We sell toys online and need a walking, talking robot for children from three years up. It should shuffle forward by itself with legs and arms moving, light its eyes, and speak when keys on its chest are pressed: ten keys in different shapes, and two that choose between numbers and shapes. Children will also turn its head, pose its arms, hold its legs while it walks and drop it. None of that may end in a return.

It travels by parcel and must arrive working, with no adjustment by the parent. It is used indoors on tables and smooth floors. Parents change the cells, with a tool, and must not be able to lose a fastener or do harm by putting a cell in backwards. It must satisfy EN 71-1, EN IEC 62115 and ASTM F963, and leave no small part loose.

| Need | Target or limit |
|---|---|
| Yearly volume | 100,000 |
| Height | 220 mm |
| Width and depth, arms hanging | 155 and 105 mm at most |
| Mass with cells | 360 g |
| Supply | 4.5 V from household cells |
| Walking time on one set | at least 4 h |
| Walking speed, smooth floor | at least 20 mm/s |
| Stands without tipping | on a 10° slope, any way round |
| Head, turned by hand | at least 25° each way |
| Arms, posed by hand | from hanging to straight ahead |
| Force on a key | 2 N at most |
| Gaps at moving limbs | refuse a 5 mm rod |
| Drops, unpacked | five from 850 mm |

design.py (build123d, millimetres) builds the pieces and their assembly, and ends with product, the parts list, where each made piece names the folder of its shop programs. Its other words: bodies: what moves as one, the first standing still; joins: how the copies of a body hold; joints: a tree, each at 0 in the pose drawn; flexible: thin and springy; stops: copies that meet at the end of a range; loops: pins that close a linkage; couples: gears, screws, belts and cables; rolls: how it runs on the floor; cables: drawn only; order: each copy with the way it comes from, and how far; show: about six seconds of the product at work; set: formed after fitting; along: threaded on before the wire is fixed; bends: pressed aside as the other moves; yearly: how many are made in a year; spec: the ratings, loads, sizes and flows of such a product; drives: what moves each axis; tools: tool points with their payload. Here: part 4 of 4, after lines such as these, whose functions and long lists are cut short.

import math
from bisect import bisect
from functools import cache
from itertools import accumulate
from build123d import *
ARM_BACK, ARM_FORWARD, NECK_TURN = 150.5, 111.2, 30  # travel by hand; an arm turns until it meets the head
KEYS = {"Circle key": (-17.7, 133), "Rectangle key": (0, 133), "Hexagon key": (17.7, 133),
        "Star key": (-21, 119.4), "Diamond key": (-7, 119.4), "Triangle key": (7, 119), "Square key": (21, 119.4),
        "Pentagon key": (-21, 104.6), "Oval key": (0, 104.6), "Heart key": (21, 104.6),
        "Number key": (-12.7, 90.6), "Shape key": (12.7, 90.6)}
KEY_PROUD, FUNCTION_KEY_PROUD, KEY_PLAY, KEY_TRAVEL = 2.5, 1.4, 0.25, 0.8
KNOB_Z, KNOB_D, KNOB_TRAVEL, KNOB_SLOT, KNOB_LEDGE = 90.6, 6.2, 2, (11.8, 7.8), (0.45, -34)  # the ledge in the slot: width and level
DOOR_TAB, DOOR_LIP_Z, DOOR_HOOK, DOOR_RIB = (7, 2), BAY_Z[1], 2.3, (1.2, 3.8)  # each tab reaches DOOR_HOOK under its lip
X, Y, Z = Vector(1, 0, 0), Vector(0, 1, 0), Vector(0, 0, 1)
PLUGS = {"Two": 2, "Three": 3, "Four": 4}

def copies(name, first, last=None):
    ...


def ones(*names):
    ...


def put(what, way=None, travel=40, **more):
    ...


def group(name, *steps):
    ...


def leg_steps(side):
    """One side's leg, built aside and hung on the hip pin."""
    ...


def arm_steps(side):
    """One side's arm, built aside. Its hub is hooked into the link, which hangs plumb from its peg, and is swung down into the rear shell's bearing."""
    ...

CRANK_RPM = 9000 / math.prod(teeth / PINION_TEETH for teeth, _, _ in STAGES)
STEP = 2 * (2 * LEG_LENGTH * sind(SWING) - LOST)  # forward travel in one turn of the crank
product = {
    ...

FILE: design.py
    "order": [
        # The back lies in a nest, open side up, and the head and arms rest in that nest until the chest is screwed on.
        put("Rear torso-1"), put("Door insert-1", -Y, 20),
        *(step for spring, plate in zip(copies("Cell spring", 3), ("Bridge contact-2", "Bridge contact-1", "End contact-2"))
          for step in (group(spring.lower(), put(plate), put(spring, Y, 15)), put("@" + spring.lower(), Y, 20))), put("End contact-1", Y, 20),
        group("mechanism", put("Motor case-1"), put("Link pin-2", -X, 15), put("Hip pin-1", X, 60),
              group("motor", put(ones("Motor", "Motor shaft")), put("Motor pinion-1", X, 10)), put("@motor", X), put("Motor capacitor-1", -X, 10),
              put(copies("Gear shaft", 3), X, 20), put("Third gear-1", X, 20),
              group("crankshaft", put("Crank-2"), put("Crankshaft-1", X, 15), put("Clutch spring-1", X)), put("@crankshaft", -X, 50),
              *(put(copy, X, 30) for copy in ones("Output gear", "Clutch disc", "First gear", "Second gear", "Gear cover")), put(copies("Case screw", 3), X, 20), put(ones("Crank", "Link pin"), X, 15),
              *leg_steps(1), *leg_steps(-1)),
        put("@mechanism", -Y, 60), put(copies("Lug screw", 3), -Y),
        *arm_steps(1), *arm_steps(-1),
        group("head", put("Face shell-1"), put(ones("Left lens", "Right lens"), Y),
              group("eyes", put("Eye board-1"), put(copies("Eye lamp", 2), -Y, 10)), put("@eyes", Y), put(copies("Eye screw", 2), Y), put(copies("Ear", 2), Y, 25),
              group("speaker", put("Rear head-1"), put("Speaker-1", -Y), put("Speaker strap-1", -Y), put(copies("Strap screw", 2), -Y)), put("@speaker", Y),
              put(copies("Head screw", 2), Y, 55), put("Crown-1", Z, 20), put("Crown screw-1", Y, 45), put("Friction ring-1", in_place="opened")),
        put("@head", -Y, 80),
        group("chest", put("Chest panel-1"), put(ones(*KEYS), Y, 25),
              group("mat", put("Key mat-1"), put(copies("Carbon pill", len(KEYS)), Y, 5)), put("@mat", Y, 20),
              group("board", put("Main board-1"), put(ones("Slide switch", "Switch lever"), -Y, 10), put("Power knob-1", -Y, 10), put([f"{word}-pole socket-1" for word in PLUGS], Y, 10)),
              put("@board", Y, 25), put(copies("Board screw", 4), Y, 15), put("Front torso-1", Y), put(copies("Panel screw", 3), Y, 30), put([f"{word}-pole plug-1" for word in PLUGS], Y, 20)),
        put("@chest", -Y, 70), put(copies("Torso screw", 5), Y, 55),
        put(copies("Cell", 3), Y, 25), put("Cell door-1", path=[[0, 0, -DOOR_HOOK - 0.3], [0, 15, 0]]), put("Door screw-1", Y, 15)],
    "show": [{"move": {"power": KNOB_TRAVEL}, "seconds": 0.4}, {"move": {"oval key": KEY_TRAVEL}, "seconds": 0.25}, {"light": True, "move": {"oval key": 0}, "seconds": 0.25},
             {"move": {"crank": 3 * 360, "roll": round(3 * STEP)}, "seconds": round(3 * 60 / CRANK_RPM, 1), "steady": True},
             {"move": {"star key": KEY_TRAVEL}, "seconds": 0.25}, {"move": {"star key": 0}, "seconds": 0.25},
             {"move": {"neck": -NECK_TURN, "right arm": 70, "left arm": -70}, "seconds": 1}, {"move": {"neck": NECK_TURN, "right arm": 0, "left arm": 25}, "seconds": 1},
             {"move": {"neck": 0, "left arm": 0}, "seconds": 0.5}],
    "spec": {"grams": 360, "size": [None, None, 220], "volts": 4.5},
}
